**Three-jaw parallel pneumatic gripper for small robot arms**

**Who needs it and why**
- Small machine shops, labs and training cells that load round parts with a robot.
- They order from a catalogue, fit it themselves and make their own fingers.
- The gripper must centre the work on its axis, held from outside or in a bore.

**Goals and targets**
- Travel: 10 mm per jaw.
- Grip: 135 N at each finger at 5 bar, 30 mm above the finger face, in both directions.
- Strength: 240 N at each finger, at the same height, at 8 bar.
- Payload: 2 kg in slow moves.
- Full stroke in 0.15 s or less.
- At most 75 mm from mounting face to finger face.
- Inside a 110 mm circle with the jaws anywhere in their travel.
- At most 750 g without fingers.

**Must fit**
- Adapter plates: three screws on a 53 mm circle, M6 from the plate side or M5 from the jaw side; two 4 mm dowels on that circle, midway between screws; a 42 mm spigot, 2 mm high.
- Fingers: two M4 screws 12 mm apart along the travel, with a 3 mm cross key midway, up to 2 mm high.
- Air: two M5 fittings with 8 mm gaskets; filtered air, 3 to 8 bar, from the customer's 5/2 valve and flow controls.
- Sensing: slide-in 24 V magnetic cylinder switches for T-grooves, neck 5 mm, foot 6.5 mm; room for at least two.

**Environment**
- Indoors, dry, light workshop dust.

**Volume and supply**
- 500 a year.
- We have a general machine shop with sheet-metal and assembly areas, and outside suppliers for castings, mouldings, extrusions, heat treatment, coatings and standard parts.

The designer's answer:

**What sets the size**

The grip is the hard number: 135 N at each finger, 30 mm above the finger face. Three jaws must move together to centre the work, and they must push as hard as they pull. The 2 kg payload weighs 19.6 N. Three fingers at 135 N with a friction of 0.1 hold 40 N, so the payload follows from the grip.

Three small radial cylinders could drive the jaws directly, but nothing would tie them together, so I'd need a synchronising linkage as well. One central piston with three bell cranks centres properly, but adds three cranks and their pivots, and works on line contacts. A central wedge with slanted faces needs one moving piece for all three jaws and has flat contacts. A plain wedge only pushes, and springs would have to do the closing. So each arm of the wedge ends in a T-shaped hook running in a slanted T-slot in its jaw. The outer face pushes the jaw open; the two inner faces pull it shut.

**Ramp angle and bore**

I lean the ramps 35° from the axis. A jaw then moves tan 35° = 0.700 mm per millimetre of piston, so 14.4 mm of piston gives 10.08 mm. At 30° the piston needs 17.3 mm. Those extra 2.9 mm count twice, once in the cylinder and once above the wedge, and the gripper grows from 68.8 to 74.6 mm, which uses up the height limit. At 50° the force is too low: 191 N of piston pull per jaw becomes 160 N before friction.

The weaker direction is closing, where the 12 mm rod takes area away. A 40 mm bore gives 1,144 mm² × 0.5 MPa = 572 N, or 572 / 3 / 0.700 = 272 N per jaw without friction. A 32 mm bore gives 165 N, which a friction of 0.08 drags down to about 102 N. A 50 mm bore has a radius of 25 mm and would cut into the M6 holes, which reach in to 23.5 mm. So it's 40 mm. With greased ground faces and ramps at 40°, where a jaw moves 0.839 mm per millimetre, I estimate 141 N at the finger for a friction of 0.08 and 129 N for 0.10. The second falls short, so the ramps lean only 35°: that gives 129 × 0.839 / 0.700, or about 155 N, and still 140 N if a friction of 0.12 brings the 129 N down to 117. It takes 2.4 mm more piston travel and 4.8 mm more height, and loads the hooks harder. The friction itself has to be tested.

**Stacking 68.8 mm**

From the mounting face up: cap and its ring end at 10 mm, piston 11.5, travel 14.4, dividing wall 5, a gap of 0.5, wedge 7.8, its rise 14.4, a gap of 0.4, then the cover; the jaws stand 3 mm above the head. The piston stops on the cap and on the dividing wall, so the wedge never strikes the cover.

**One body for cylinder and guides**

The body is one piece of 6061-T6, so the bore, wedge pocket and jaw guides share an axis, with no joint between them to line up. At 500 a year I turn it from bar and mill it. A casting would still need all the same bores and slots machined, and pores in it could leak. The bore is honed, hard anodised and polished, because seals run on it.

The given 53 mm bolt circle shapes the outside. The barrel is 62 mm across, the head 83 mm to carry the guides. Three flats 31.1 mm from the axis bring the head back to the barrel over the bolts. On the two rear flats, four switch grooves can then run the full height, with their floors about 5 mm from the piston magnet's rim. The two ports sit 20° round from the front bolt hole, which leaves about 3.5 mm between the threads.

**Keeping a tall finger upright**

At 8 bar each finger must stand 240 N, but at a friction of 0.08 the grip itself reaches 141 × 1.6 × 0.839 / 0.700 = 270 N closing, and 270 × 1,257 / 1,144 = 297 N opening, where the whole piston pushes. That acts 44 mm above the middle of the jaw's ribs: 13.1 N m. The ribs are 17.95 mm wide and 9.45 mm high, with 0.05 mm of play. With the jaw fully open, their lower faces still have about 17.9 mm in the guide. Spreading the moment over that length and 5.7 mm of total contact width gives a peak of 6 × 13,100 / (5.7 × 17.9²) = 43 MPa. The hook's vertical force works against this moment, so the figure is on the safe side.

The jaw's thinnest place is beside the T-slot, where 1.2 mm of wall is left below the ribs. With the load shared at 8 bar, each lip pulls with 266 N, 1.8 mm off the wall's middle, which gives about 260 MPa. The hook bears on it over 1.4 × 8.4 mm, at 23 MPa. If one jaw is blocked and takes everything, the wall sees about 790 MPa, or 1,020 MPa with that jaw fully open, where the hook's top stands 1.9 mm clear of the lips. That calls for 42CrMo4 hardened through to 50 HRC, which yields above 1,200 MPa. The jaws are milled, their slots broached, and the working faces ground after hardening.

**The blocked jaw and the rod**

A blocked jaw also loads the wedge off centre. Wedge and rod are one piece, bolted to the piston, and run on two bearings 30 mm apart: a guide ring on the piston, and three ground shoes on the walls of the wedge's pocket. The shoes also stop it turning. At 8 bar I estimate 750 N at the ring and 740 N at a shoe. The rod's root then sees 750 N × 25.9 mm / 168 mm³ = 116 MPa. The wedge is 420 stainless at 52 HRC, because its rod stands in compressed air and its hooks slide under load.

The piston is turned 7075-T6. Its lands clear the bore by 0.25 mm, so only the guide ring and seal touch. An M5 bolt at 4.5 N m clamps it to the rod with about 4.5 kN, against a pull of 915 N.

**Air in and out**

The lower port opens the jaws and the upper one closes them, through 2 mm drillings. At a piston speed of 120 mm/s, 1,257 mm² × 120 mm/s / 3.14 mm² is 48 m/s, so the drillings don't throttle the stroke much. Low bosses on the piston keep its faces 0.4 mm off the end walls, so air reaches them at once. There are no cables inside; switch leads run down the grooves.

I buy the O-rings, guide ring, split rubber-bonded magnet, retaining ring and screws. The cover is laser-cut 304.

**Putting it together**

The rod seal goes in first. The jaws are parked 16 mm out, and the wedge is set on the ends of their lips. Each jaw is pushed in until it stops on its hook; pressing the wedge down draws all three home. The cover holds them while the body is turned over. Piston, bolt, cap and retaining ring follow from below. The cover alone comes off for fresh grease.

**Check against the brief**

- Travel 10 mm: met only at nominal sizes, 10.08 mm, or 10.02 after 0.06 mm of hook play. There's no reserve: the piston must travel at least 14.37 of its 14.4 mm. So the cylinder, piston and cap need tolerances that ensure this, or a longer travel, and it must be gauged.
- Centring: the wedge ties the jaws together; accuracy at the fingers is to be tested.
- Grip 135 N both ways: not shown until the friction is measured. I estimate about 155 N at a friction of 0.10, but only 140 N at 0.12; to be tested. Closing is the critical direction.
- 240 N at 8 bar: met by calculation in ribs, lips, hooks and rod, even for the 297 N that the grip itself can reach; wear of the guides is to be tested. With a jaw blocked, the 1,020 MPa beside the T-slot leaves out the notch at its 0.5 mm corners; that and fatigue have to be worked out before release.
- Payload 2 kg: depends on the grip test; twofold margin at 135 N.
- Stroke in 0.15 s: to be tested with the check valve fitted; 0.12 s at 120 mm/s.
- Height 75 mm: met, 68.8 mm.
- Circle 110 mm: met, just under 99 mm with the jaws open.
- Mass 750 g: met by calculation. The body weighs about 343 g, the jaws 195 g, the wedge 60 g and the rest 84 g, which makes 682 g.
- Adapter, finger and air interfaces: met except for the cross key, which at its full 2 mm has no clearance in the 2 mm keyway; the keyway must be cut deeper. The bore's lead-in leaves the spigot only 1 mm of straight seat. At 3 bar the closing pull is still 343 N, against perhaps 45 N of seal friction.
- Switches: room for four. I estimate 5 to 6 mT where a switch needs about 3; to be tested.
- Light dust: to be tested. The guides have no wipers, so fine dust can get in.

There are two more weak spots. The wedge doesn't lock itself, so the grip goes when the air does, unless the cell has a pressure-holding valve. A dropped 2 kg part can hurt someone, so each gripper comes with a double piloted check valve for its hoses, with a hand vent; it adds cost and may slow the stroke. The other I accept: changing a jaw means taking out the cap and the piston bolt as well as the cover.

The valve is bought and packed in the box, so the model below doesn't show it. Release waits for a test with the supply cut and a 2 kg part held.

design.py (build123d, millimetres) builds the pieces and their assembly, and ends with product, the parts list, where each made piece names the folder of its shop programs. Its other words: bodies: what moves as one, the first standing still; joins: how the copies of a body hold; joints: a tree, each at 0 in the pose drawn; flexible: thin and springy; stops: copies that meet at the end of a range; loops: pins that close a linkage; order: each copy with the way it comes from, and how far; show: about six seconds of the product at work; stands: false if it is held, hung or bolted down; mounted: what a wall, door or bench holds; along: threaded on before the wire is fixed; part_of: the larger machine; yearly: how many are made in a year; spec: the ratings, loads, sizes and flows of such a product; aside: pushed off its place meanwhile; drives: what moves each axis; tools: tool points with their payload.

FILE: design.py
"""Three-jaw parallel pneumatic gripper, 40 mm bore, long stroke, with its jaws closed.

A double-acting piston lifts a three-armed wedge, whose slanted T-hooks push the jaws open and pull them shut.
"""
from math import cos, radians, sin, sqrt, tan

from build123d import *


# Body, outside
barrel_d, body_h = 62, 65.8
head_d, head_z = 83, 35.4
head_chamfer, flat_chamfer, edge, small_edge = 1, 0.8, 0.5, 0.3
flat_r = barrel_d / 2 + 0.1  # the flats just clear the barrel
jaw_angles = (90, 210, 330)
front_angle = 270
rear_angles = (30, 150)

# Jaw guides: an upright slot, crossed by a wider one for the ribs
guide_w, guide_z, guide_chamfer = 10.4, 40.9, 0.3
coat_allowance = 0.03  # what the anodising and the jaw's nickel take from a guide's play
rib_slot_w, rib_slot_h, rib_slot_z = 18 + coat_allowance, 9.5 + coat_allowance, 49.8

# Mounting: three ISO 4762 M5 from above, or three M6 from below
bolt_circle_d, bolt_hole_d = 53, 5.5
bolt_seat_d, bolt_seat_depth, window_w = 9.5, 10, 5.2
base_thread, base_thread_depth, base_core_d, base_core_depth = 6, 12, 5.1, 15
dowel_d, dowel_depth, dowel_angles = 4, 5, jaw_angles[1:]  # H7, for ISO 2338 dowels
dowel_drill_d, dowel_drill_depth = 3.8, 6

# T-grooves for magnetic cylinder switches
switch_pitch, switch_floor_r = 18, 23.2
switch_neck_w, switch_foot_w, switch_foot_h = 5, 6.5, 1.8

# Air ports for M5 x 0.8 fittings with a face gasket of 8: the lower one opens the jaws, the upper one closes them
port_angle, port_thread, port_mouth_d = front_angle + 20, 5, 5.4
open_port_z, close_port_z = 11.5, 34.4
port_relief_d, port_relief_z = 13, 36.4
port_seat_d, port_seat_r = 9, barrel_d / 2 - 0.3  # the gaskets' flat seats just clean up the barrel
port_thread_depth, port_drill_d, port_drill_depth = 6, 4.2, 7.5
airway_d, airway_end_r = 2, 19  # drillings into the two chambers
airway_rise = 1  # the upper one lies high in its port, beyond the piston seal's travel

# Cylinder
bore_d, piston_travel = 40, 14.4
run_out_d, run_out_w = 40.6, 1.2  # for the hone; it also leads the upper airway round the piston
rod_bore_d = 12.3  # only the seal touches the rod
cap_seat_d, cap_float = 42, 0.2  # the float leaves the retaining ring room to spring into its groove
ring_z, ring_groove_d, ring_groove_w = 3.8, 44.5, 1.85  # edge margin and groove to DIN 472, size 42
lead_w, lead_h, short_lead_h = 0.4, 1, 0.7  # lead-ins for the seals
pocket_w, pocket_fillet = 26, 4.5  # a hexagon; its three walls between the jaws guide the wedge

# O-rings (bore, cord) and their grooves; the two that run are squeezed by 12 percent
piston_seal, piston_groove_d = (36, 2), 36.5
rod_seal, rod_groove_d = (12, 2), 15.5
seal_groove_w = 2.5  # for both running seals
cap_seal, cap_groove_d, cap_groove_w = (39.5, 1.5), 39.7, 2
bolt_seal, bolt_gland_d, bolt_gland_h = (5, 1.5), 8.5, 1.2  # a face seal under the rod's end

# End cap and its retaining ring; with the cap the wrong way round, its step keeps the ring out of the groove
cap_d, cap_boss_d, cap_boss_h = cap_seat_d - 0.1, 28, 3.3
cap_top, cap_step_d, cap_step_h = 10, 39, 0.5
puller_thread, puller_thread_depth, puller_drill_d, puller_drill_depth = 4, 4, 3.3, 5.5
ring_t, ring_back_w, ring_tip_w, ring_gap = 1.75, 4.1, 2.3, 13
ring_lug_w, ring_lug_d, ring_eye_d, ring_lug_angle = 5.9, 5.4, 2.5, 23  # the lugs close by 8 to pass the bore

# Piston, its guide ring and magnet, and the ISO 4762 M5 x 12 bolt that clamps it to the wedge's rod
piston_d, piston_h = bore_d - 0.5, 11.5  # only the guide ring and the seal touch the bore
stop_d, stop_h = 20, 0.4  # bosses that end the stroke and let the air reach the faces
skirt_d, land_h = 38, 0.9  # the skirt clears the lower airway
band_groove_d, band_groove_w = 36.9, 2.5  # the usual groove for a guide ring of 40 x 2.5
band_t, band_h, band_gap = 1.5, 2.4, 2
magnet_d, magnet_bore, magnet_h, magnet_play, magnet_gap = 38, 32, 2, 0.1, 0.5
socket_d, socket_depth = 12, 3  # H7, pilots the rod
bolt_d, bolt_length, bolt_head_d, bolt_head_h, bolt_key = 5, 12, 8.5, 5, 4
bolt_clear_d, bolt_well_d, bolt_well_depth = 5.3, 9, 5.2
bolt_thread_depth, bolt_drill_d, bolt_drill_depth = 10, 4.2, 12.5

# Wedge, in one piece with its rod; hook_r is where a hook's pushing face meets the wedge's top.
# With one jaw blocked at 8 bar, a shoe bears 740 N (13 MPa) and the guide ring 750 N (8 MPa);
# the rod bends at 116 MPa, and its bolted end sees 2.2 N m of the 8 at which it would gape.
ramp_angle = 35  # from the axis
wedge_h, wedge_z, arm_r, tip_chamfer = 7.8, 41.4, 24.2, 0.8
hub_r, hub_fillet = 10, 4.5
shoe_r = pocket_w / 2 - 0.05  # three ground shoes between the arms run on the pocket's walls
rod_d, rod_fillet = socket_d - 0.04, 0.8
hook_r, hook_w, hook_t, neck_w, lip_t = 19.5, 7.2, 3, 3.4, 2.8
hook_play, hook_clear = 0.025, 0.2  # at each ground working face and at each idle face
heel_r, heel_h, heel_angle = 21.9, 0.8, 120  # a vee under each arm leads the pulling faces onto the lips
slot_l = 17.4  # up the ramp from the wedge's top to the T-slot's square mouth
slot_fillet = 0.5  # keeps the T-slot's corners from cracking in the quench

# Jaw; jaw_r is the radius of its keyway when closed
jaw_r, jaw_top, jaw_w, pad_l = 28, 68.8, 10, 21
guide_play = 0.05  # of the ribs, which alone guide the jaw, as coated; they are ground to the gauged slots
rib_w, rib_h = rib_slot_w - coat_allowance - guide_play, rib_slot_h - coat_allowance - guide_play
keyway_w, keyway_depth = 3, 2
finger_pitch, finger_thread, finger_mouth_d = 12, 4, 4.6  # two M4 screws hold a finger
finger_thread_depth, finger_drill_d, finger_drill_depth = 8, 3.3, 10
relief_w, relief_depth = 0.8, 0.6  # grinding reliefs at the roots of the ribs
tail_r, jaw_clear = 6.5, 0.3  # the tail runs in under the cover

# Cover and its ISO 7046 M3 x 8 screws
cover_d, recess_d, cover_proud = 41.4, 42, 0.2
cover_t = 2
notch_w, notch_r = 11, 16.8
screw_circle_d, screw_head_d, screw_seat_d = 33.6, 5.5, 5.6
cross_l, cross_w, cross_depth = 3, 0.7, 1.7
screw_d, screw_length, screw_head_h, screw_clear_d = 3, 8, 1.65, 3.6
screw_thread_depth, screw_drill_d, screw_drill_depth = 7, 2.5, 8.5

jaw_park = 16  # how far out the jaws stand, within 0.5, while the wedge is set on them
grip_h = 30  # the user's fingers grip this far above the jaws
drill_point = 140

# Sizes that follow from these
ceiling_z = cap_top + piston_h + piston_travel
rod_seal_z = (ceiling_z + guide_z) / 2
airway_zs = (open_port_z, close_port_z + airway_rise)
inlet_top = open_port_z + airway_d / 2 + 0.1  # the bore is relieved so that the seal clears the airway
cap_z = ring_z + ring_t
cap_h = cap_top - cap_z
cap_rim_h = cap_h - cap_step_h
cap_seat_z = cap_z + cap_rim_h + cap_float
cover_z = body_h + cover_proud - cover_t
socket_z = piston_h - socket_depth
rod_l = wedge_z - cap_top - socket_z
magnet_groove_z, magnet_groove_w = stop_h + land_h, magnet_h + magnet_play
magnet_groove_d = magnet_bore - magnet_play
band_z = magnet_groove_z + magnet_groove_w + land_h + band_groove_w / 2
piston_seal_z = piston_h - stop_h - land_h - seal_groove_w / 2
rib_z = rib_slot_z + rib_slot_h / 2
jaw_h = jaw_top - guide_z - jaw_clear
tail_x, tail_drop = tail_r - jaw_r, jaw_top - cover_z + jaw_clear
screw_rim_h = screw_head_h - (screw_head_d - screw_d) / 2
screw_seat_sink = screw_head_h - (screw_seat_d - screw_d) / 2
hook_slot_w, hook_slot_h = hook_w + 2 * hook_clear, hook_t + 2 * hook_play
hook_groove_w = lip_t + 2 * hook_clear
heel_w = heel_h * tan(radians(heel_angle / 2))
slope = tan(radians(ramp_angle))
jaw_stroke = piston_travel * slope

FROM_BASE = (Align.CENTER, Align.CENTER, Align.MIN)
FROM_TOP = (Align.CENTER, Align.CENTER, Align.MAX)
OUTWARD = (Align.MIN, Align.CENTER)


def polar(r, angle, z=0):
    return (r * cos(radians(angle)), r * sin(radians(angle)), z)


def side_plane(angle, r, z=0):
    """Faces outward at that angle and radius, with its y up."""
    return Plane(polar(r, angle, z), x_dir=polar(1, angle + 90), z_dir=polar(1, angle))


def ramp_plane(x, z):
    """A hook's pushing face: its x runs down the ramp, its z points into the jaw."""
    lean = radians(ramp_angle)
    return Plane((x, 0, z), x_dir=(sin(lean), 0, -cos(lean)), z_dir=(cos(lean), 0, sin(lean)))


def across(face):
    """The plane for a section that runs along a face's x; its y is the face's normal."""
    return Plane(face.origin, x_dir=face.y_dir, z_dir=face.x_dir)


wedge_ramp = ramp_plane(hook_r, wedge_h)
jaw_ramp = ramp_plane(hook_r - jaw_r, wedge_z + wedge_h - jaw_top)
jaw_end = jaw_ramp.offset(-hook_t - lip_t)
slot_mouth = across(jaw_ramp).offset(-slot_l)
# How far above its seat the wedge rests on the ends of the lips
entry_lift = jaw_top + slot_mouth.from_local_coords((0, -hook_t)).Z - wedge_z


def point_h(d):
    """Height of a drill's point."""
    return d / 2 / tan(radians(drill_point / 2))


def blind_hole(drill_d, depth, thread=None, thread_depth=None, mouth_d=None, flat=False):
    """A drilled hole down from z = 0, with its point or flat floor, its thread and its countersink."""
    r = (thread or drill_d) / 2
    outline = [(0, 0), (mouth_d / 2, 0), (r, r - mouth_d / 2)] if mouth_d else [(0, 0), (r, 0)]
    if thread:
        outline += [(r, -thread_depth), (drill_d / 2, -thread_depth)]
    outline += [(drill_d / 2, -depth), (0, -depth - (0 if flat else point_h(drill_d)))]
    with BuildPart() as hole:
        with BuildSketch(Plane.XZ):
            Polygon(*reversed(outline), align=None)
        revolve(axis=Axis.Z)
    return hole.part


def switch_outline(side, grow=0):
    """Corners of one switch groove as (radius, across), from its mouth round to its mouth."""
    mouth, floor, roof = flat_r + 1, switch_floor_r - grow, switch_floor_r + switch_foot_h + grow
    neck, foot = switch_neck_w / 2 + grow, switch_foot_w / 2 + grow
    half = [(mouth, neck), (roof, neck), (roof, foot), (floor, foot)]
    return [(r, side * switch_pitch / 2 + t) for r, t in half + [(r, -t) for r, t in reversed(half)]]


def guide_outline(width, end=0):
    """Corners of one slot of a guide as (radius, across), from its chamfered mouth in to end and out again."""
    mouth = sqrt(head_d ** 2 - width ** 2) / 2 - edge
    half = [(mouth + 2, width / 2 + 2), (mouth, width / 2), (end, width / 2)]
    return half + [(r, -t) for r, t in reversed(half)]


# Turned outlines as (radius, height), each from the face that it is cut from
barrel_outline = [(barrel_d / 2 - edge, 0), (barrel_d / 2, edge), (barrel_d / 2, head_z),
                  (head_d / 2 - edge, head_z), (head_d / 2, head_z + edge)]
head_outline = [(head_d / 2 - head_chamfer, body_h), (head_d / 2, body_h - head_chamfer)]
bore_outline = [(cap_seat_d / 2 + lead_w, 0), (cap_seat_d / 2, lead_h), (cap_seat_d / 2, cap_seat_z),
                (bore_d / 2 + lead_w, cap_seat_z), (bore_d / 2 + lead_w, inlet_top),
                (bore_d / 2, inlet_top + short_lead_h), (bore_d / 2, ceiling_z)]
ring_lead_outline = [(cap_seat_d / 2 + lead_w, ring_z + ring_groove_w),
                     (cap_seat_d / 2, ring_z + ring_groove_w + short_lead_h)]
rod_bore_outline = [(rod_bore_d / 2 + small_edge, ceiling_z), (rod_bore_d / 2, ceiling_z + small_edge)]
rod_lead_outline = [(rod_bore_d / 2 + small_edge, guide_z), (rod_bore_d / 2, guide_z - small_edge)]
recess_outline = [(recess_d / 2, body_h), (recess_d / 2, cover_z)]
rod_outline = [(rod_d / 2 - lead_w, -rod_l), (rod_d / 2, short_lead_h - rod_l), (rod_d / 2, 0)]
crown_outline = [(stop_d / 2, piston_h), (stop_d / 2, piston_h - stop_h),
                 (piston_d / 2 - small_edge, piston_h - stop_h), (piston_d / 2, piston_h - stop_h - small_edge),
                 (piston_d / 2, magnet_groove_z + magnet_groove_w)]
socket_outline = [(socket_d / 2 + small_edge, piston_h), (socket_d / 2, piston_h - small_edge),
                  (socket_d / 2, socket_z), (bolt_gland_d / 2, socket_z),
                  (bolt_gland_d / 2, socket_z - bolt_gland_h), (bolt_clear_d / 2, socket_z - bolt_gland_h)]
skirt_outline = [(stop_d / 2, 0), (stop_d / 2, stop_h), (skirt_d / 2 - small_edge, stop_h),
                 (skirt_d / 2, stop_h + small_edge), (skirt_d / 2, magnet_groove_z + magnet_groove_w)]
cap_outline = [(cap_boss_d / 2 - small_edge, -cap_boss_h), (cap_boss_d / 2, small_edge - cap_boss_h),
               (cap_boss_d / 2, 0), (cap_d / 2 - small_edge, 0), (cap_d / 2, small_edge),
               (cap_d / 2, cap_rim_h - small_edge)]
cap_step_outline = [(cap_step_d / 2, cap_h), (cap_step_d / 2, cap_rim_h), (cap_d / 2 - small_edge, cap_rim_h)]


def make_body():
    screw_hole = blind_hole(screw_drill_d, screw_drill_depth, screw_d, screw_thread_depth, screw_clear_d)
    port = blind_hole(port_drill_d, port_drill_depth, port_thread, port_thread_depth, port_mouth_d, flat=True)
    dowel_hole = blind_hole(dowel_drill_d, dowel_drill_depth, dowel_d, dowel_depth, dowel_d + 2 * small_edge)
    bolt_hole = blind_hole(bolt_hole_d, body_h - base_core_depth)
    with BuildPart() as body:
        # Barrel, head, cylinder bore and cover recess, with the grooves for the ring, the hone and the rod seal
        with BuildSketch(Plane.XZ):
            Polygon(*barrel_outline, *reversed(head_outline), *recess_outline, (rod_bore_d / 2 + small_edge, cover_z),
                    *rod_lead_outline, *reversed(bore_outline + rod_bore_outline), align=None)
            with Locations((0, ring_z + ring_groove_w / 2)):
                Rectangle(ring_groove_d / 2, ring_groove_w, align=OUTWARD, mode=Mode.SUBTRACT)
            Polygon((0, ring_z + ring_groove_w), *ring_lead_outline, align=None, mode=Mode.SUBTRACT)
            with Locations((0, ceiling_z - run_out_w / 2)):
                Rectangle(run_out_d / 2, run_out_w, align=OUTWARD, mode=Mode.SUBTRACT)
            with Locations((0, rod_seal_z)):
                Rectangle(rod_groove_d / 2, seal_groove_w, align=OUTWARD, mode=Mode.SUBTRACT)
        revolve(axis=Axis.Z)

        # Pocket for the wedge, with a lead-in
        with BuildSketch(Plane.XY.offset(guide_z)) as pocket:
            RegularPolygon(pocket_w / 2, 6, major_radius=False)
            fillet(pocket.vertices(), pocket_fillet)
        extrude(amount=body_h - guide_z, mode=Mode.SUBTRACT)
        recess_floor = body.faces().filter_by(Plane.XY).sort_by(Axis.Z)[-2]
        chamfer(recess_floor.inner_wires()[0].edges(), edge)

        # Three flats, chamfered along the top
        for angle in (front_angle, *rear_angles):
            with BuildSketch(Plane.XZ.rotated((0, 0, angle))):
                Polygon((flat_r, head_z), (head_d, head_z), (head_d, body_h),
                        (flat_r - flat_chamfer, body_h), (flat_r, body_h - flat_chamfer), align=None)
            extrude(amount=head_d / 2, both=True, mode=Mode.SUBTRACT)

        # Jaw guides, chamfered along the top and at the mouth
        for angle in jaw_angles:
            for width, z, height in ((guide_w, guide_z, body_h - guide_z), (rib_slot_w, rib_slot_z, rib_slot_h)):
                with BuildSketch(Plane.XY.rotated((0, 0, angle)).offset(z)):
                    Polygon(*guide_outline(width), align=None)
                extrude(amount=height, mode=Mode.SUBTRACT)
            with BuildSketch(side_plane(angle, 0, body_h)):
                with GridLocations(guide_w, 0, 2, 1):
                    RegularPolygon(guide_chamfer, 4)
            extrude(amount=head_d, mode=Mode.SUBTRACT)

        # Switch grooves, chamfered where the switches go in; they run on down the barrel
        for angle in rear_angles:
            base = Plane.XY.rotated((0, 0, angle))
            for side in (-1, 1):
                with BuildSketch(base):
                    Polygon(*switch_outline(side), align=None)
                extrude(amount=body_h, mode=Mode.SUBTRACT)
                for grow in (0, edge):
                    with BuildSketch(base.offset(body_h - edge + grow)):
                        Polygon(*switch_outline(side, grow), align=None)
                loft(ruled=True, mode=Mode.SUBTRACT)

        # Mounting holes; a window takes away the thin edges where each seat breaks through its flat
        with Locations((0, 0, body_h)), PolarLocations(bolt_circle_d / 2, 3, front_angle):
            CounterBoreHole(base_core_d / 2, bolt_seat_d / 2, bolt_seat_depth, body_h)
            add(bolt_hole, mode=Mode.SUBTRACT)
            Cone(bolt_seat_d / 2, bolt_seat_d / 2 + small_edge, small_edge, align=FROM_TOP, mode=Mode.SUBTRACT)
            Box(bolt_seat_d, window_w, bolt_seat_depth, align=(*OUTWARD, Align.MAX), mode=Mode.SUBTRACT)
        with PolarLocations(bolt_circle_d / 2, 3, front_angle), Locations(Rot(180, 0, 0)):
            CounterSinkHole(base_thread / 2, base_thread / 2 + small_edge, base_thread_depth, 90)
        with Locations(*[polar(bolt_circle_d / 2, angle) for angle in dowel_angles]):
            add(dowel_hole, rotation=(180, 0, 0), mode=Mode.SUBTRACT)

        # Chamfers round the windows
        for angle in (front_angle, *rear_angles):
            for grow in (0, small_edge):
                with BuildSketch(side_plane(angle, flat_r - small_edge + grow, body_h)):
                    Rectangle(window_w + 2 * grow, 2 * (bolt_seat_depth + grow))
            loft(ruled=True, mode=Mode.SUBTRACT)

        # Tapped holes for the cover
        with Locations((0, 0, cover_z)), PolarLocations(screw_circle_d / 2, 3, front_angle):
            add(screw_hole, mode=Mode.SUBTRACT)

        # Air ports on their flat seats, of which the upper one is the floor of the relief, and the airways
        for z, seat_d in ((open_port_z, port_seat_d), (port_relief_z, port_relief_d)):
            with BuildSketch(side_plane(port_angle, port_seat_r, z)):
                Circle(seat_d / 2)
            extrude(amount=seat_d, mode=Mode.SUBTRACT)
        with Locations(*[side_plane(port_angle, port_seat_r, z) for z in (open_port_z, close_port_z)]):
            add(port, mode=Mode.SUBTRACT)
        with Locations(*[side_plane(port_angle, port_seat_r, z) for z in airway_zs]):
            Cylinder(airway_d / 2, port_seat_r - airway_end_r, align=FROM_TOP, mode=Mode.SUBTRACT)
    return body.part


def make_jaw():
    """The origin is the middle of the finger face; x points outward."""
    finger_hole = blind_hole(finger_drill_d, finger_drill_depth, finger_thread, finger_thread_depth, finger_mouth_d)
    with BuildPart() as jaw:
        # Web and chamfered ribs, relieved at the four roots
        with BuildSketch(Plane.YZ.offset(tail_x)) as section:
            Rectangle(jaw_w, jaw_h, align=(Align.CENTER, Align.MAX))
            with Locations((0, rib_z - jaw_top)):
                Rectangle(rib_w, rib_h)
                with GridLocations(jaw_w + relief_w, rib_h - relief_depth, 2, 2):
                    Rectangle(relief_w, relief_depth, mode=Mode.SUBTRACT)
            columns = section.vertices().group_by(Axis.X)
            chamfer(columns[0] + columns[-1], small_edge)
        extrude(amount=pad_l / 2 - tail_x)

        # Step down to the tail
        with Locations((-pad_l / 2, 0, 0)):
            Box(pad_l, rib_w, tail_drop, align=(Align.MAX, Align.CENTER, Align.MAX), mode=Mode.SUBTRACT)

        # Finger face with its keyway and tapped holes
        chamfer(jaw.faces().sort_by(Axis.Z)[-1].edges(), edge)
        Box(keyway_w, rib_w, keyway_depth, align=FROM_TOP, mode=Mode.SUBTRACT)
        with GridLocations(finger_pitch, 0, 2, 1):
            add(finger_hole, mode=Mode.SUBTRACT)

        # Slanted inner end with the T-slot for the hook
        split(bisect_by=jaw_end, keep=Keep.TOP)
        with BuildSketch(across(jaw_ramp)):
            with Locations((0, -hook_t / 2)):
                RectangleRounded(hook_slot_w, hook_slot_h, slot_fillet)
                Rectangle(neck_w + 2 * hook_clear, hook_t + lip_t, align=(Align.CENTER, Align.MAX))
        extrude(amount=jaw_h, both=True, mode=Mode.SUBTRACT)

        # The slot's mouth is cut square: the lips end blunt, and the floor stands above them as a stop
        with BuildSketch(slot_mouth):
            Rectangle(rib_w, 2 * (hook_t + lip_t))
        extrude(amount=-hook_t, mode=Mode.SUBTRACT)

        # Lead-ins where the ribs enter the guide
        for end in (Plane.YZ.offset(tail_x).rotated((90, 0, 0)), jaw_end):
            with BuildSketch(across(end)):
                with GridLocations(rib_w, 0, 2, 1):
                    RegularPolygon(edge, 4)
            extrude(amount=jaw_h, both=True, mode=Mode.SUBTRACT)
    return jaw.part


def make_wedge():
    """The origin is the root of the rod."""
    bolt_hole = blind_hole(bolt_drill_d, bolt_drill_depth, bolt_d, bolt_thread_depth, bolt_clear_d)
    with BuildPart() as wedge:
        # Hub with three shoes, and three arms with tapered tips; chamfered all round
        with BuildSketch() as star:
            RegularPolygon(shoe_r, 3, major_radius=False)
            RegularPolygon(hub_r, 3, major_radius=False, rotation=180, mode=Mode.INTERSECT)
            with PolarLocations(0, 3):
                Rectangle(arm_r, hook_w, align=OUTWARD)
            chamfer(star.vertices().sort_by_distance((0, 0, 0))[-6:], tip_chamfer)
            fillet(star.vertices().sort_by_distance((0, 0, 0))[:6], hub_fillet)
        extrude(amount=wedge_h)
        chamfer(wedge.faces().filter_by(Plane.XY).edges(), small_edge)

        # A ramp on each arm, and a groove in each flank that leaves the chamfered T-hook
        for angle in jaw_angles:
            with BuildSketch(Rot(0, 0, angle - jaw_angles[0]) * across(wedge_ramp).location):
                Rectangle(guide_w, wedge_h, align=(Align.CENTER, Align.MIN))
                with Locations((0, -hook_t)), GridLocations(neck_w + hook_w, 0, 2, 1):
                    Rectangle(hook_w, hook_groove_w, align=(Align.CENTER, Align.MAX))
                with Locations((0, -hook_t / 2)), GridLocations(hook_w, hook_t, 2, 2):
                    RegularPolygon(small_edge, 4)
            extrude(amount=2 * wedge_h, both=True, mode=Mode.SUBTRACT)

        # Lead-in at the heel of each hook
        for angle in jaw_angles:
            with BuildSketch(Plane.XZ.rotated((0, 0, angle - jaw_angles[0]))):
                Polygon((heel_r, 0), (heel_r - heel_w, heel_h), (heel_r - 2 * heel_w, 0), align=None)
            extrude(amount=hook_w, both=True, mode=Mode.SUBTRACT)

        # Rod, tapped blind for the piston bolt
        with BuildSketch(Plane.XZ):
            Polygon((0, -rod_l), *rod_outline, (0, 0), align=None)
        revolve(axis=Axis.Z)
        fillet(wedge.edges().filter_by(GeomType.CIRCLE).sort_by_distance((0, 0, 0))[0], rod_fillet)
        with Locations((0, 0, -rod_l)):
            add(bolt_hole, rotation=(180, 0, 0), mode=Mode.SUBTRACT)
    return wedge.part


def make_piston():
    with BuildPart() as piston:
        # Disc with the socket for the rod, grooved for the magnet, the guide ring and the seal
        with BuildSketch(Plane.XZ):
            Polygon((bolt_clear_d / 2, 0), *skirt_outline, *reversed(crown_outline), *socket_outline, align=None)
            with Locations((magnet_groove_d / 2, magnet_groove_z + magnet_groove_w / 2)):
                Rectangle(piston_d, magnet_groove_w, align=OUTWARD, mode=Mode.SUBTRACT)
            with Locations((band_groove_d / 2, band_z)):
                Rectangle(piston_d, band_groove_w, align=OUTWARD, mode=Mode.SUBTRACT)
            with Locations((piston_groove_d / 2, piston_seal_z)):
                Rectangle(piston_d, seal_groove_w, align=OUTWARD, mode=Mode.SUBTRACT)
        revolve(axis=Axis.Z)

        # Well for the bolt's head
        Cylinder(bolt_well_d / 2, bolt_well_depth, align=FROM_BASE, mode=Mode.SUBTRACT)
    return piston.part


def make_end_cap():
    """The origin is the middle of the face that bears on the retaining ring."""
    puller_hole = blind_hole(puller_drill_d, puller_drill_depth, puller_thread, puller_thread_depth,
                             puller_thread + 2 * small_edge)
    with BuildPart() as cap:
        with BuildSketch(Plane.XZ):
            Polygon((0, -cap_boss_h), *cap_outline, *reversed(cap_step_outline), (0, cap_h), align=None)
            with Locations((cap_groove_d / 2, cap_rim_h / 2)):
                Rectangle(cap_d, cap_groove_w, align=OUTWARD, mode=Mode.SUBTRACT)
        revolve(axis=Axis.Z)

        # Blind M4 thread to pull the cap out by
        with Locations((0, 0, -cap_boss_h)):
            add(puller_hole, rotation=(180, 0, 0), mode=Mode.SUBTRACT)
    return cap.part


def make_cover():
    with BuildPart() as cover:
        with BuildSketch():
            Circle(cover_d / 2)
            with PolarLocations(notch_r, 3, jaw_angles[0]):
                Rectangle(pad_l, notch_w, align=OUTWARD, mode=Mode.SUBTRACT)
        extrude(amount=cover_t)
        with Locations((0, 0, cover_t - screw_seat_sink)), PolarLocations(screw_circle_d / 2, 3, front_angle):
            CounterSinkHole(screw_clear_d / 2, screw_seat_d / 2, counter_sink_angle=90)
    return cover.part


def make_cover_screw():
    """ISO 7046 countersunk screw; the origin is the middle of the head's top."""
    with BuildPart() as screw:
        Cylinder(screw_d / 2, screw_length, align=FROM_TOP)
        chamfer(screw.edges().sort_by(Axis.Z)[0], small_edge)
        Cylinder(screw_head_d / 2, screw_rim_h, align=FROM_TOP)
        with Locations((0, 0, -screw_rim_h)):
            Cone(screw_d / 2, screw_head_d / 2, screw_head_h - screw_rim_h, align=FROM_TOP)
        for plane in (Plane.XZ, Plane.YZ):
            with BuildSketch(plane):
                Polygon((cross_l / 2, 0), (-cross_l / 2, 0), (-cross_w / 2, -cross_depth),
                        (cross_w / 2, -cross_depth), align=None)
            extrude(amount=cross_w / 2, both=True, mode=Mode.SUBTRACT)
    return screw.part


def make_piston_bolt():
    with BuildPart() as bolt:
        Cylinder(bolt_d / 2, bolt_length, align=FROM_TOP)
        Cylinder(bolt_head_d / 2, bolt_head_h, align=FROM_BASE)
        ends = bolt.edges().filter_by(GeomType.CIRCLE).sort_by(Axis.Z)
        chamfer([ends[0], ends[-1]], edge)
        with BuildSketch(Plane.XY.offset(bolt_head_h)):
            RegularPolygon(bolt_key / 2, 6, major_radius=False)
        extrude(amount=-bolt_head_h / 2, mode=Mode.SUBTRACT)
    return bolt.part


def make_retaining_ring():
    """DIN 472 ring, as it sits in its groove."""
    with BuildPart() as ring:
        with BuildSketch():
            Circle(ring_groove_d / 2)
            with Locations(((ring_back_w - ring_tip_w) / 2, 0)):
                Circle((ring_groove_d - ring_back_w - ring_tip_w) / 2, mode=Mode.SUBTRACT)
            Rectangle(ring_groove_d, ring_gap, align=OUTWARD, mode=Mode.SUBTRACT)
            lug_r = (ring_groove_d + ring_lug_d) / 2 - ring_lug_w
            with Locations(*[polar(lug_r, side * ring_lug_angle) for side in (-1, 1)]):
                Circle(ring_lug_d / 2)
                Circle(ring_eye_d / 2, mode=Mode.SUBTRACT)
        extrude(amount=ring_t)
    return ring.part


def make_magnet():
    """A flexible ring, split so that it springs over the skirt into its groove."""
    with BuildPart() as magnet:
        Cylinder(magnet_d / 2, magnet_h)
        Hole(magnet_bore / 2)
        Box(magnet_d, magnet_gap, magnet_h, align=(*OUTWARD, Align.CENTER), mode=Mode.SUBTRACT)
    return magnet.part


def make_guide_ring():
    """A split band that snaps into its groove and carries the piston's side load."""
    with BuildPart() as band:
        Cylinder(band_groove_d / 2 + band_t, band_h)
        Hole(band_groove_d / 2)
        Box(bore_d, band_gap, band_h, align=(*OUTWARD, Align.CENTER), mode=Mode.SUBTRACT)
    return band.part


def make_o_ring(bore, cord):
    with BuildPart() as ring:
        Torus((bore + cord) / 2, cord / 2)
    return ring.part


if __name__ == "__main__":
    jaw, cover_screw = make_jaw(), make_cover_screw()
    screw_places = PolarLocations(screw_circle_d / 2, 3, front_angle)
    assembly = Compound(children=[
        Location() * make_body(),  # Body-1
        *[Location(polar(jaw_r, angle, jaw_top), (0, 0, angle)) * jaw for angle in jaw_angles],  # Jaw
        Location((0, 0, wedge_z), (0, 0, jaw_angles[0])) * make_wedge(),  # Wedge-1
        Location((0, 0, cap_top)) * make_piston(),  # Piston-1
        Location((0, 0, cap_top + piston_seal_z)) * make_o_ring(*piston_seal),  # Piston seal-1
        Location((0, 0, cap_top + band_z)) * make_guide_ring(),  # Guide ring-1
        Location((0, 0, cap_top + magnet_groove_z + magnet_groove_w / 2)) * make_magnet(),  # Magnet-1
        Location((0, 0, cap_top + bolt_well_depth), (180, 0, 0)) * make_piston_bolt(),  # Piston bolt-1
        Location((0, 0, cap_top + socket_z - bolt_gland_h / 2)) * make_o_ring(*bolt_seal),  # Bolt seal-1
        Location((0, 0, rod_seal_z)) * make_o_ring(*rod_seal),  # Rod seal-1
        Location((0, 0, cap_z)) * make_end_cap(),  # End cap-1
        Location((0, 0, cap_z + cap_rim_h / 2)) * make_o_ring(*cap_seal),  # Cap seal-1
        Location((0, 0, ring_z), (0, 0, jaw_angles[0])) * make_retaining_ring(),  # Retaining ring-1
        Location((0, 0, cover_z)) * make_cover(),  # Cover-1
        *[Location((0, 0, cover_z + cover_t)) * place * cover_screw for place in screw_places],  # Cover screw
    ])


def o_ring(size):
    return {"bought": f"ORING {size[0]}x{size[1]}", "material": "rubber NBR", "finish": "black rubber"}


jaws = list(enumerate(jaw_angles, 1))
mid_stroke = {"piston": piston_travel / 2}
hook_middle = wedge_ramp.from_local_coords((wedge_h / 2, 0, -hook_t / 2))

product = {
    "name": "Three-jaw parallel pneumatic gripper, size 40, long stroke",
    "yearly": 500,
    "pieces": {
        "Body": {"folder": "body", "material": "aluminium 6061-T6", "finish": "#5f6160 hard anodised aluminium"},
        "Jaw": {"folder": "jaw", "material": "alloy steel 42CrMo4", "finish": "#d6d5d1 nickel"},
        "Wedge": {"folder": "wedge", "material": "stainless steel 420", "finish": "stainless steel"},
        "Piston": {"folder": "piston", "material": "aluminium 7075-T6", "finish": "anodised aluminium"},
        "End cap": {"folder": "end_cap", "material": "aluminium 6061-T6", "finish": "anodised aluminium"},
        "Cover": {"folder": "cover", "material": "stainless steel 304", "finish": "stainless steel"},
        "Cover screw": {"bought": "countersunk cross-recess screw ISO 7046 M3 x 8, A2", "finish": "stainless steel",
                        "material": "stainless steel 304", "grams": 0.5,
                        "threads": [{"male": True, "d": screw_d, "pitch": 0.5,
                                     "from": [0, 0, -screw_head_h], "to": [0, 0, -screw_length]}]},
        "Piston bolt": {"bought": f"ISO4762 M{bolt_d}x{bolt_length}"},
        "Retaining ring": {"bought": "internal circlip DIN 472 42 x 1.75", "material": "spring steel",
                           "finish": "blackened steel", "grams": 5.5, "flexible": True},
        # By estimate, the magnet gives 5 to 6 mT at a switch in the grooves, which needs about 3; to be tested
        "Magnet": {"bought": "split piston magnet ring 38 x 32 x 2, rubber-bonded NdFeB, Br 0.6 T, axial",
                   "material": "rubber NBR", "finish": "#4a3b33 rubber", "grams": 3.5},
        "Guide ring": {"bought": "split piston guide ring 40 x 36.9 x 2.5, POM with PTFE", "material": "acetal (POM)",
                       "finish": "white plastic", "grams": 0.6, "flexible": True},
        "Piston seal": o_ring(piston_seal),
        "Rod seal": o_ring(rod_seal),
        "Cap seal": o_ring(cap_seal),
        "Bolt seal": o_ring(bolt_seal),
    },
    "bodies": {
        "housing": ["Body-1"],
        "piston": ["Piston-1", "Wedge-1", "Piston bolt-1", "Piston seal-1", "Bolt seal-1", "Magnet-1",
                   "Guide ring-1"],
        **{f"jaw {n}": [f"Jaw-{n}"] for n, _ in jaws},
    },
    "joins": [["Piston bolt-1", "Wedge-1", "glue"], *[[f"Cover screw-{n}", "Body-1", "glue"] for n in (1, 2, 3)]],
    "joints": [
        {"name": "piston", "type": "slide", "on": "housing", "moves": "piston",
         "at": [0, 0, rod_seal_z], "axis": [0, 0, 1], "range": [0, piston_travel]},
        *[{"name": f"jaw {n}", "type": "slide", "on": "housing", "moves": f"jaw {n}",
           "at": polar(jaw_r, angle, rib_z), "axis": polar(1, angle), "range": [0, jaw_stroke]} for n, angle in jaws],
    ],
    "loops": [{"between": [f"jaw {n}", "piston"], "type": "slot",
               "at": polar(hook_middle.X, angle, wedge_z + hook_middle.Z), "axis": polar(1, angle + 90),
               "along": polar(wedge_ramp.x_dir.X, angle, wedge_ramp.x_dir.Z)} for n, angle in jaws],
    "stops": [{"joint": "piston", "at": 0, "between": ["Piston-1", "End cap-1"]},
              {"joint": "piston", "at": piston_travel, "between": ["Piston-1", "Body-1"]}],
    # Air at 3 to 8 bar from a 5/2 valve outside is the only supply; there are no cables or boards.
    # The rod side of the piston gives 572 N at 5 bar and 915 N at 8 bar.
    "drives": [{"joint": "piston", "by": ["Body-1", "Piston-1"], "rated": 572, "peak": 915, "speed": 120}],
    "tools": [{"on": "Jaw-1", "at": polar(jaw_r, jaw_angles[0], jaw_top + grip_h), "payload_kg": 2}],
    # Before they go in, the seals, bore, rod and guide ring get NLGI 2 lithium grease for pneumatics,
    # and the ribs, hooks and shoes get high-pressure MoS2 grease; the latter is renewed by taking off the cover.
    "order": [
        {"put": ["Body-1"]},
        {"put": ["Rod seal-1"], "from": [0, 0, 1], "travel": 30},
        *[{"put": [f"Jaw-{n}"], "from": polar(1, angle), "travel": 40} for n, angle in jaws],
        # The jaws are left parked. The wedge, centred by its rod and clocked by its shoes, is set down on the
        # ends of their lips. One jaw after another is pushed in until its slot's floor stops on the hook.
        # Then the wedge is pressed down by entry_lift, and draws all three home.
        {"put": ["Wedge-1"], "path": [[0, 0, entry_lift], [0, 0, 35]],
         "aside": {f"Jaw-{n}": polar(jaw_park, angle) for n, angle in jaws}},
        # The cover keeps the wedge and the jaws in while the body is turned over
        {"put": ["Cover-1"], "from": [0, 0, 1], "travel": 10},
        {"put": [f"Cover screw-{n}" for n in (1, 2, 3)], "from": [0, 0, 1], "travel": 15},
        {"group": "piston", "steps": [{"put": ["Piston-1"]},
                                      {"put": ["Magnet-1"], "from": [0, 0, -1], "travel": 10},
                                      {"put": ["Guide ring-1"], "from": [0, 0, 1], "travel": 10},
                                      {"put": ["Piston seal-1"], "from": [0, 0, 1], "travel": 10},
                                      {"put": ["Bolt seal-1"], "from": [0, 0, 1], "travel": 10}]},
        {"put": ["@piston"], "from": [0, 0, -1], "travel": 25},
        {"put": ["Piston bolt-1"], "from": [0, 0, -1], "travel": 30},
        {"group": "cap", "steps": [{"put": ["End cap-1"]},
                                   {"put": ["Cap seal-1"], "from": [0, 0, 1], "travel": 10}]},
        {"put": ["@cap"], "from": [0, 0, -1], "travel": 15},
        {"put": ["Retaining ring-1"], "from": [0, 0, -1], "travel": 10},
    ],
    "show": [{"move": {"piston": piston_travel}, "seconds": 1.2},
             {"move": {"piston": piston_travel / 4}, "seconds": 1},
             {"move": {"piston": piston_travel}, "seconds": 1},
             {"move": {"piston": 0}, "seconds": 1},
             {"move": {"piston": piston_travel * 3 / 4}, "seconds": 1},
             {"move": {"piston": 0}, "seconds": 1}],
    "part_of": "robot arm",
    "stands": False,
    "mounted": ["Body-1"],
    "spec": {
        "grams": 680,
        "size": [None, None, jaw_top],
        "mates": [["Body-1", f"M{port_thread}"], ["Body-1", f"M{base_thread}"], ["Body-1", f"PCD {bolt_circle_d}"],
                  ["Jaw-1", f"M{finger_thread}"]],
        "work": [{"drive": "piston", "by": "fluid", "out": f"jaw {n}", "travel": 10, "newtons": 135, "rated": 572 / 3}
                 for n, _ in jaws],
        # Top pressure, and the grip that it gives at the fingers, from outside and in a bore
        "loads": [{"in": "Body-1", "bar": 8},
                  *[{"on": f"Jaw-{n}", "newtons": 297, "way": polar(way, angle),
                     "at": polar(jaw_r, angle, jaw_top + grip_h)} for n, angle in jaws for way in (1, -1)]],
        # Each port reaches its own side of the piston
        "flows": [{"of": "air", "bar": 8, "in": polar(port_seat_r - 2, port_angle, port_z),
                   "out": polar(airway_end_r - 3, port_angle, room_z), "open": mid_stroke, "bore": 1.5}
                  for port_z, room_z in ((open_port_z, cap_top + 2), (close_port_z, ceiling_z - 2))],
    },
}
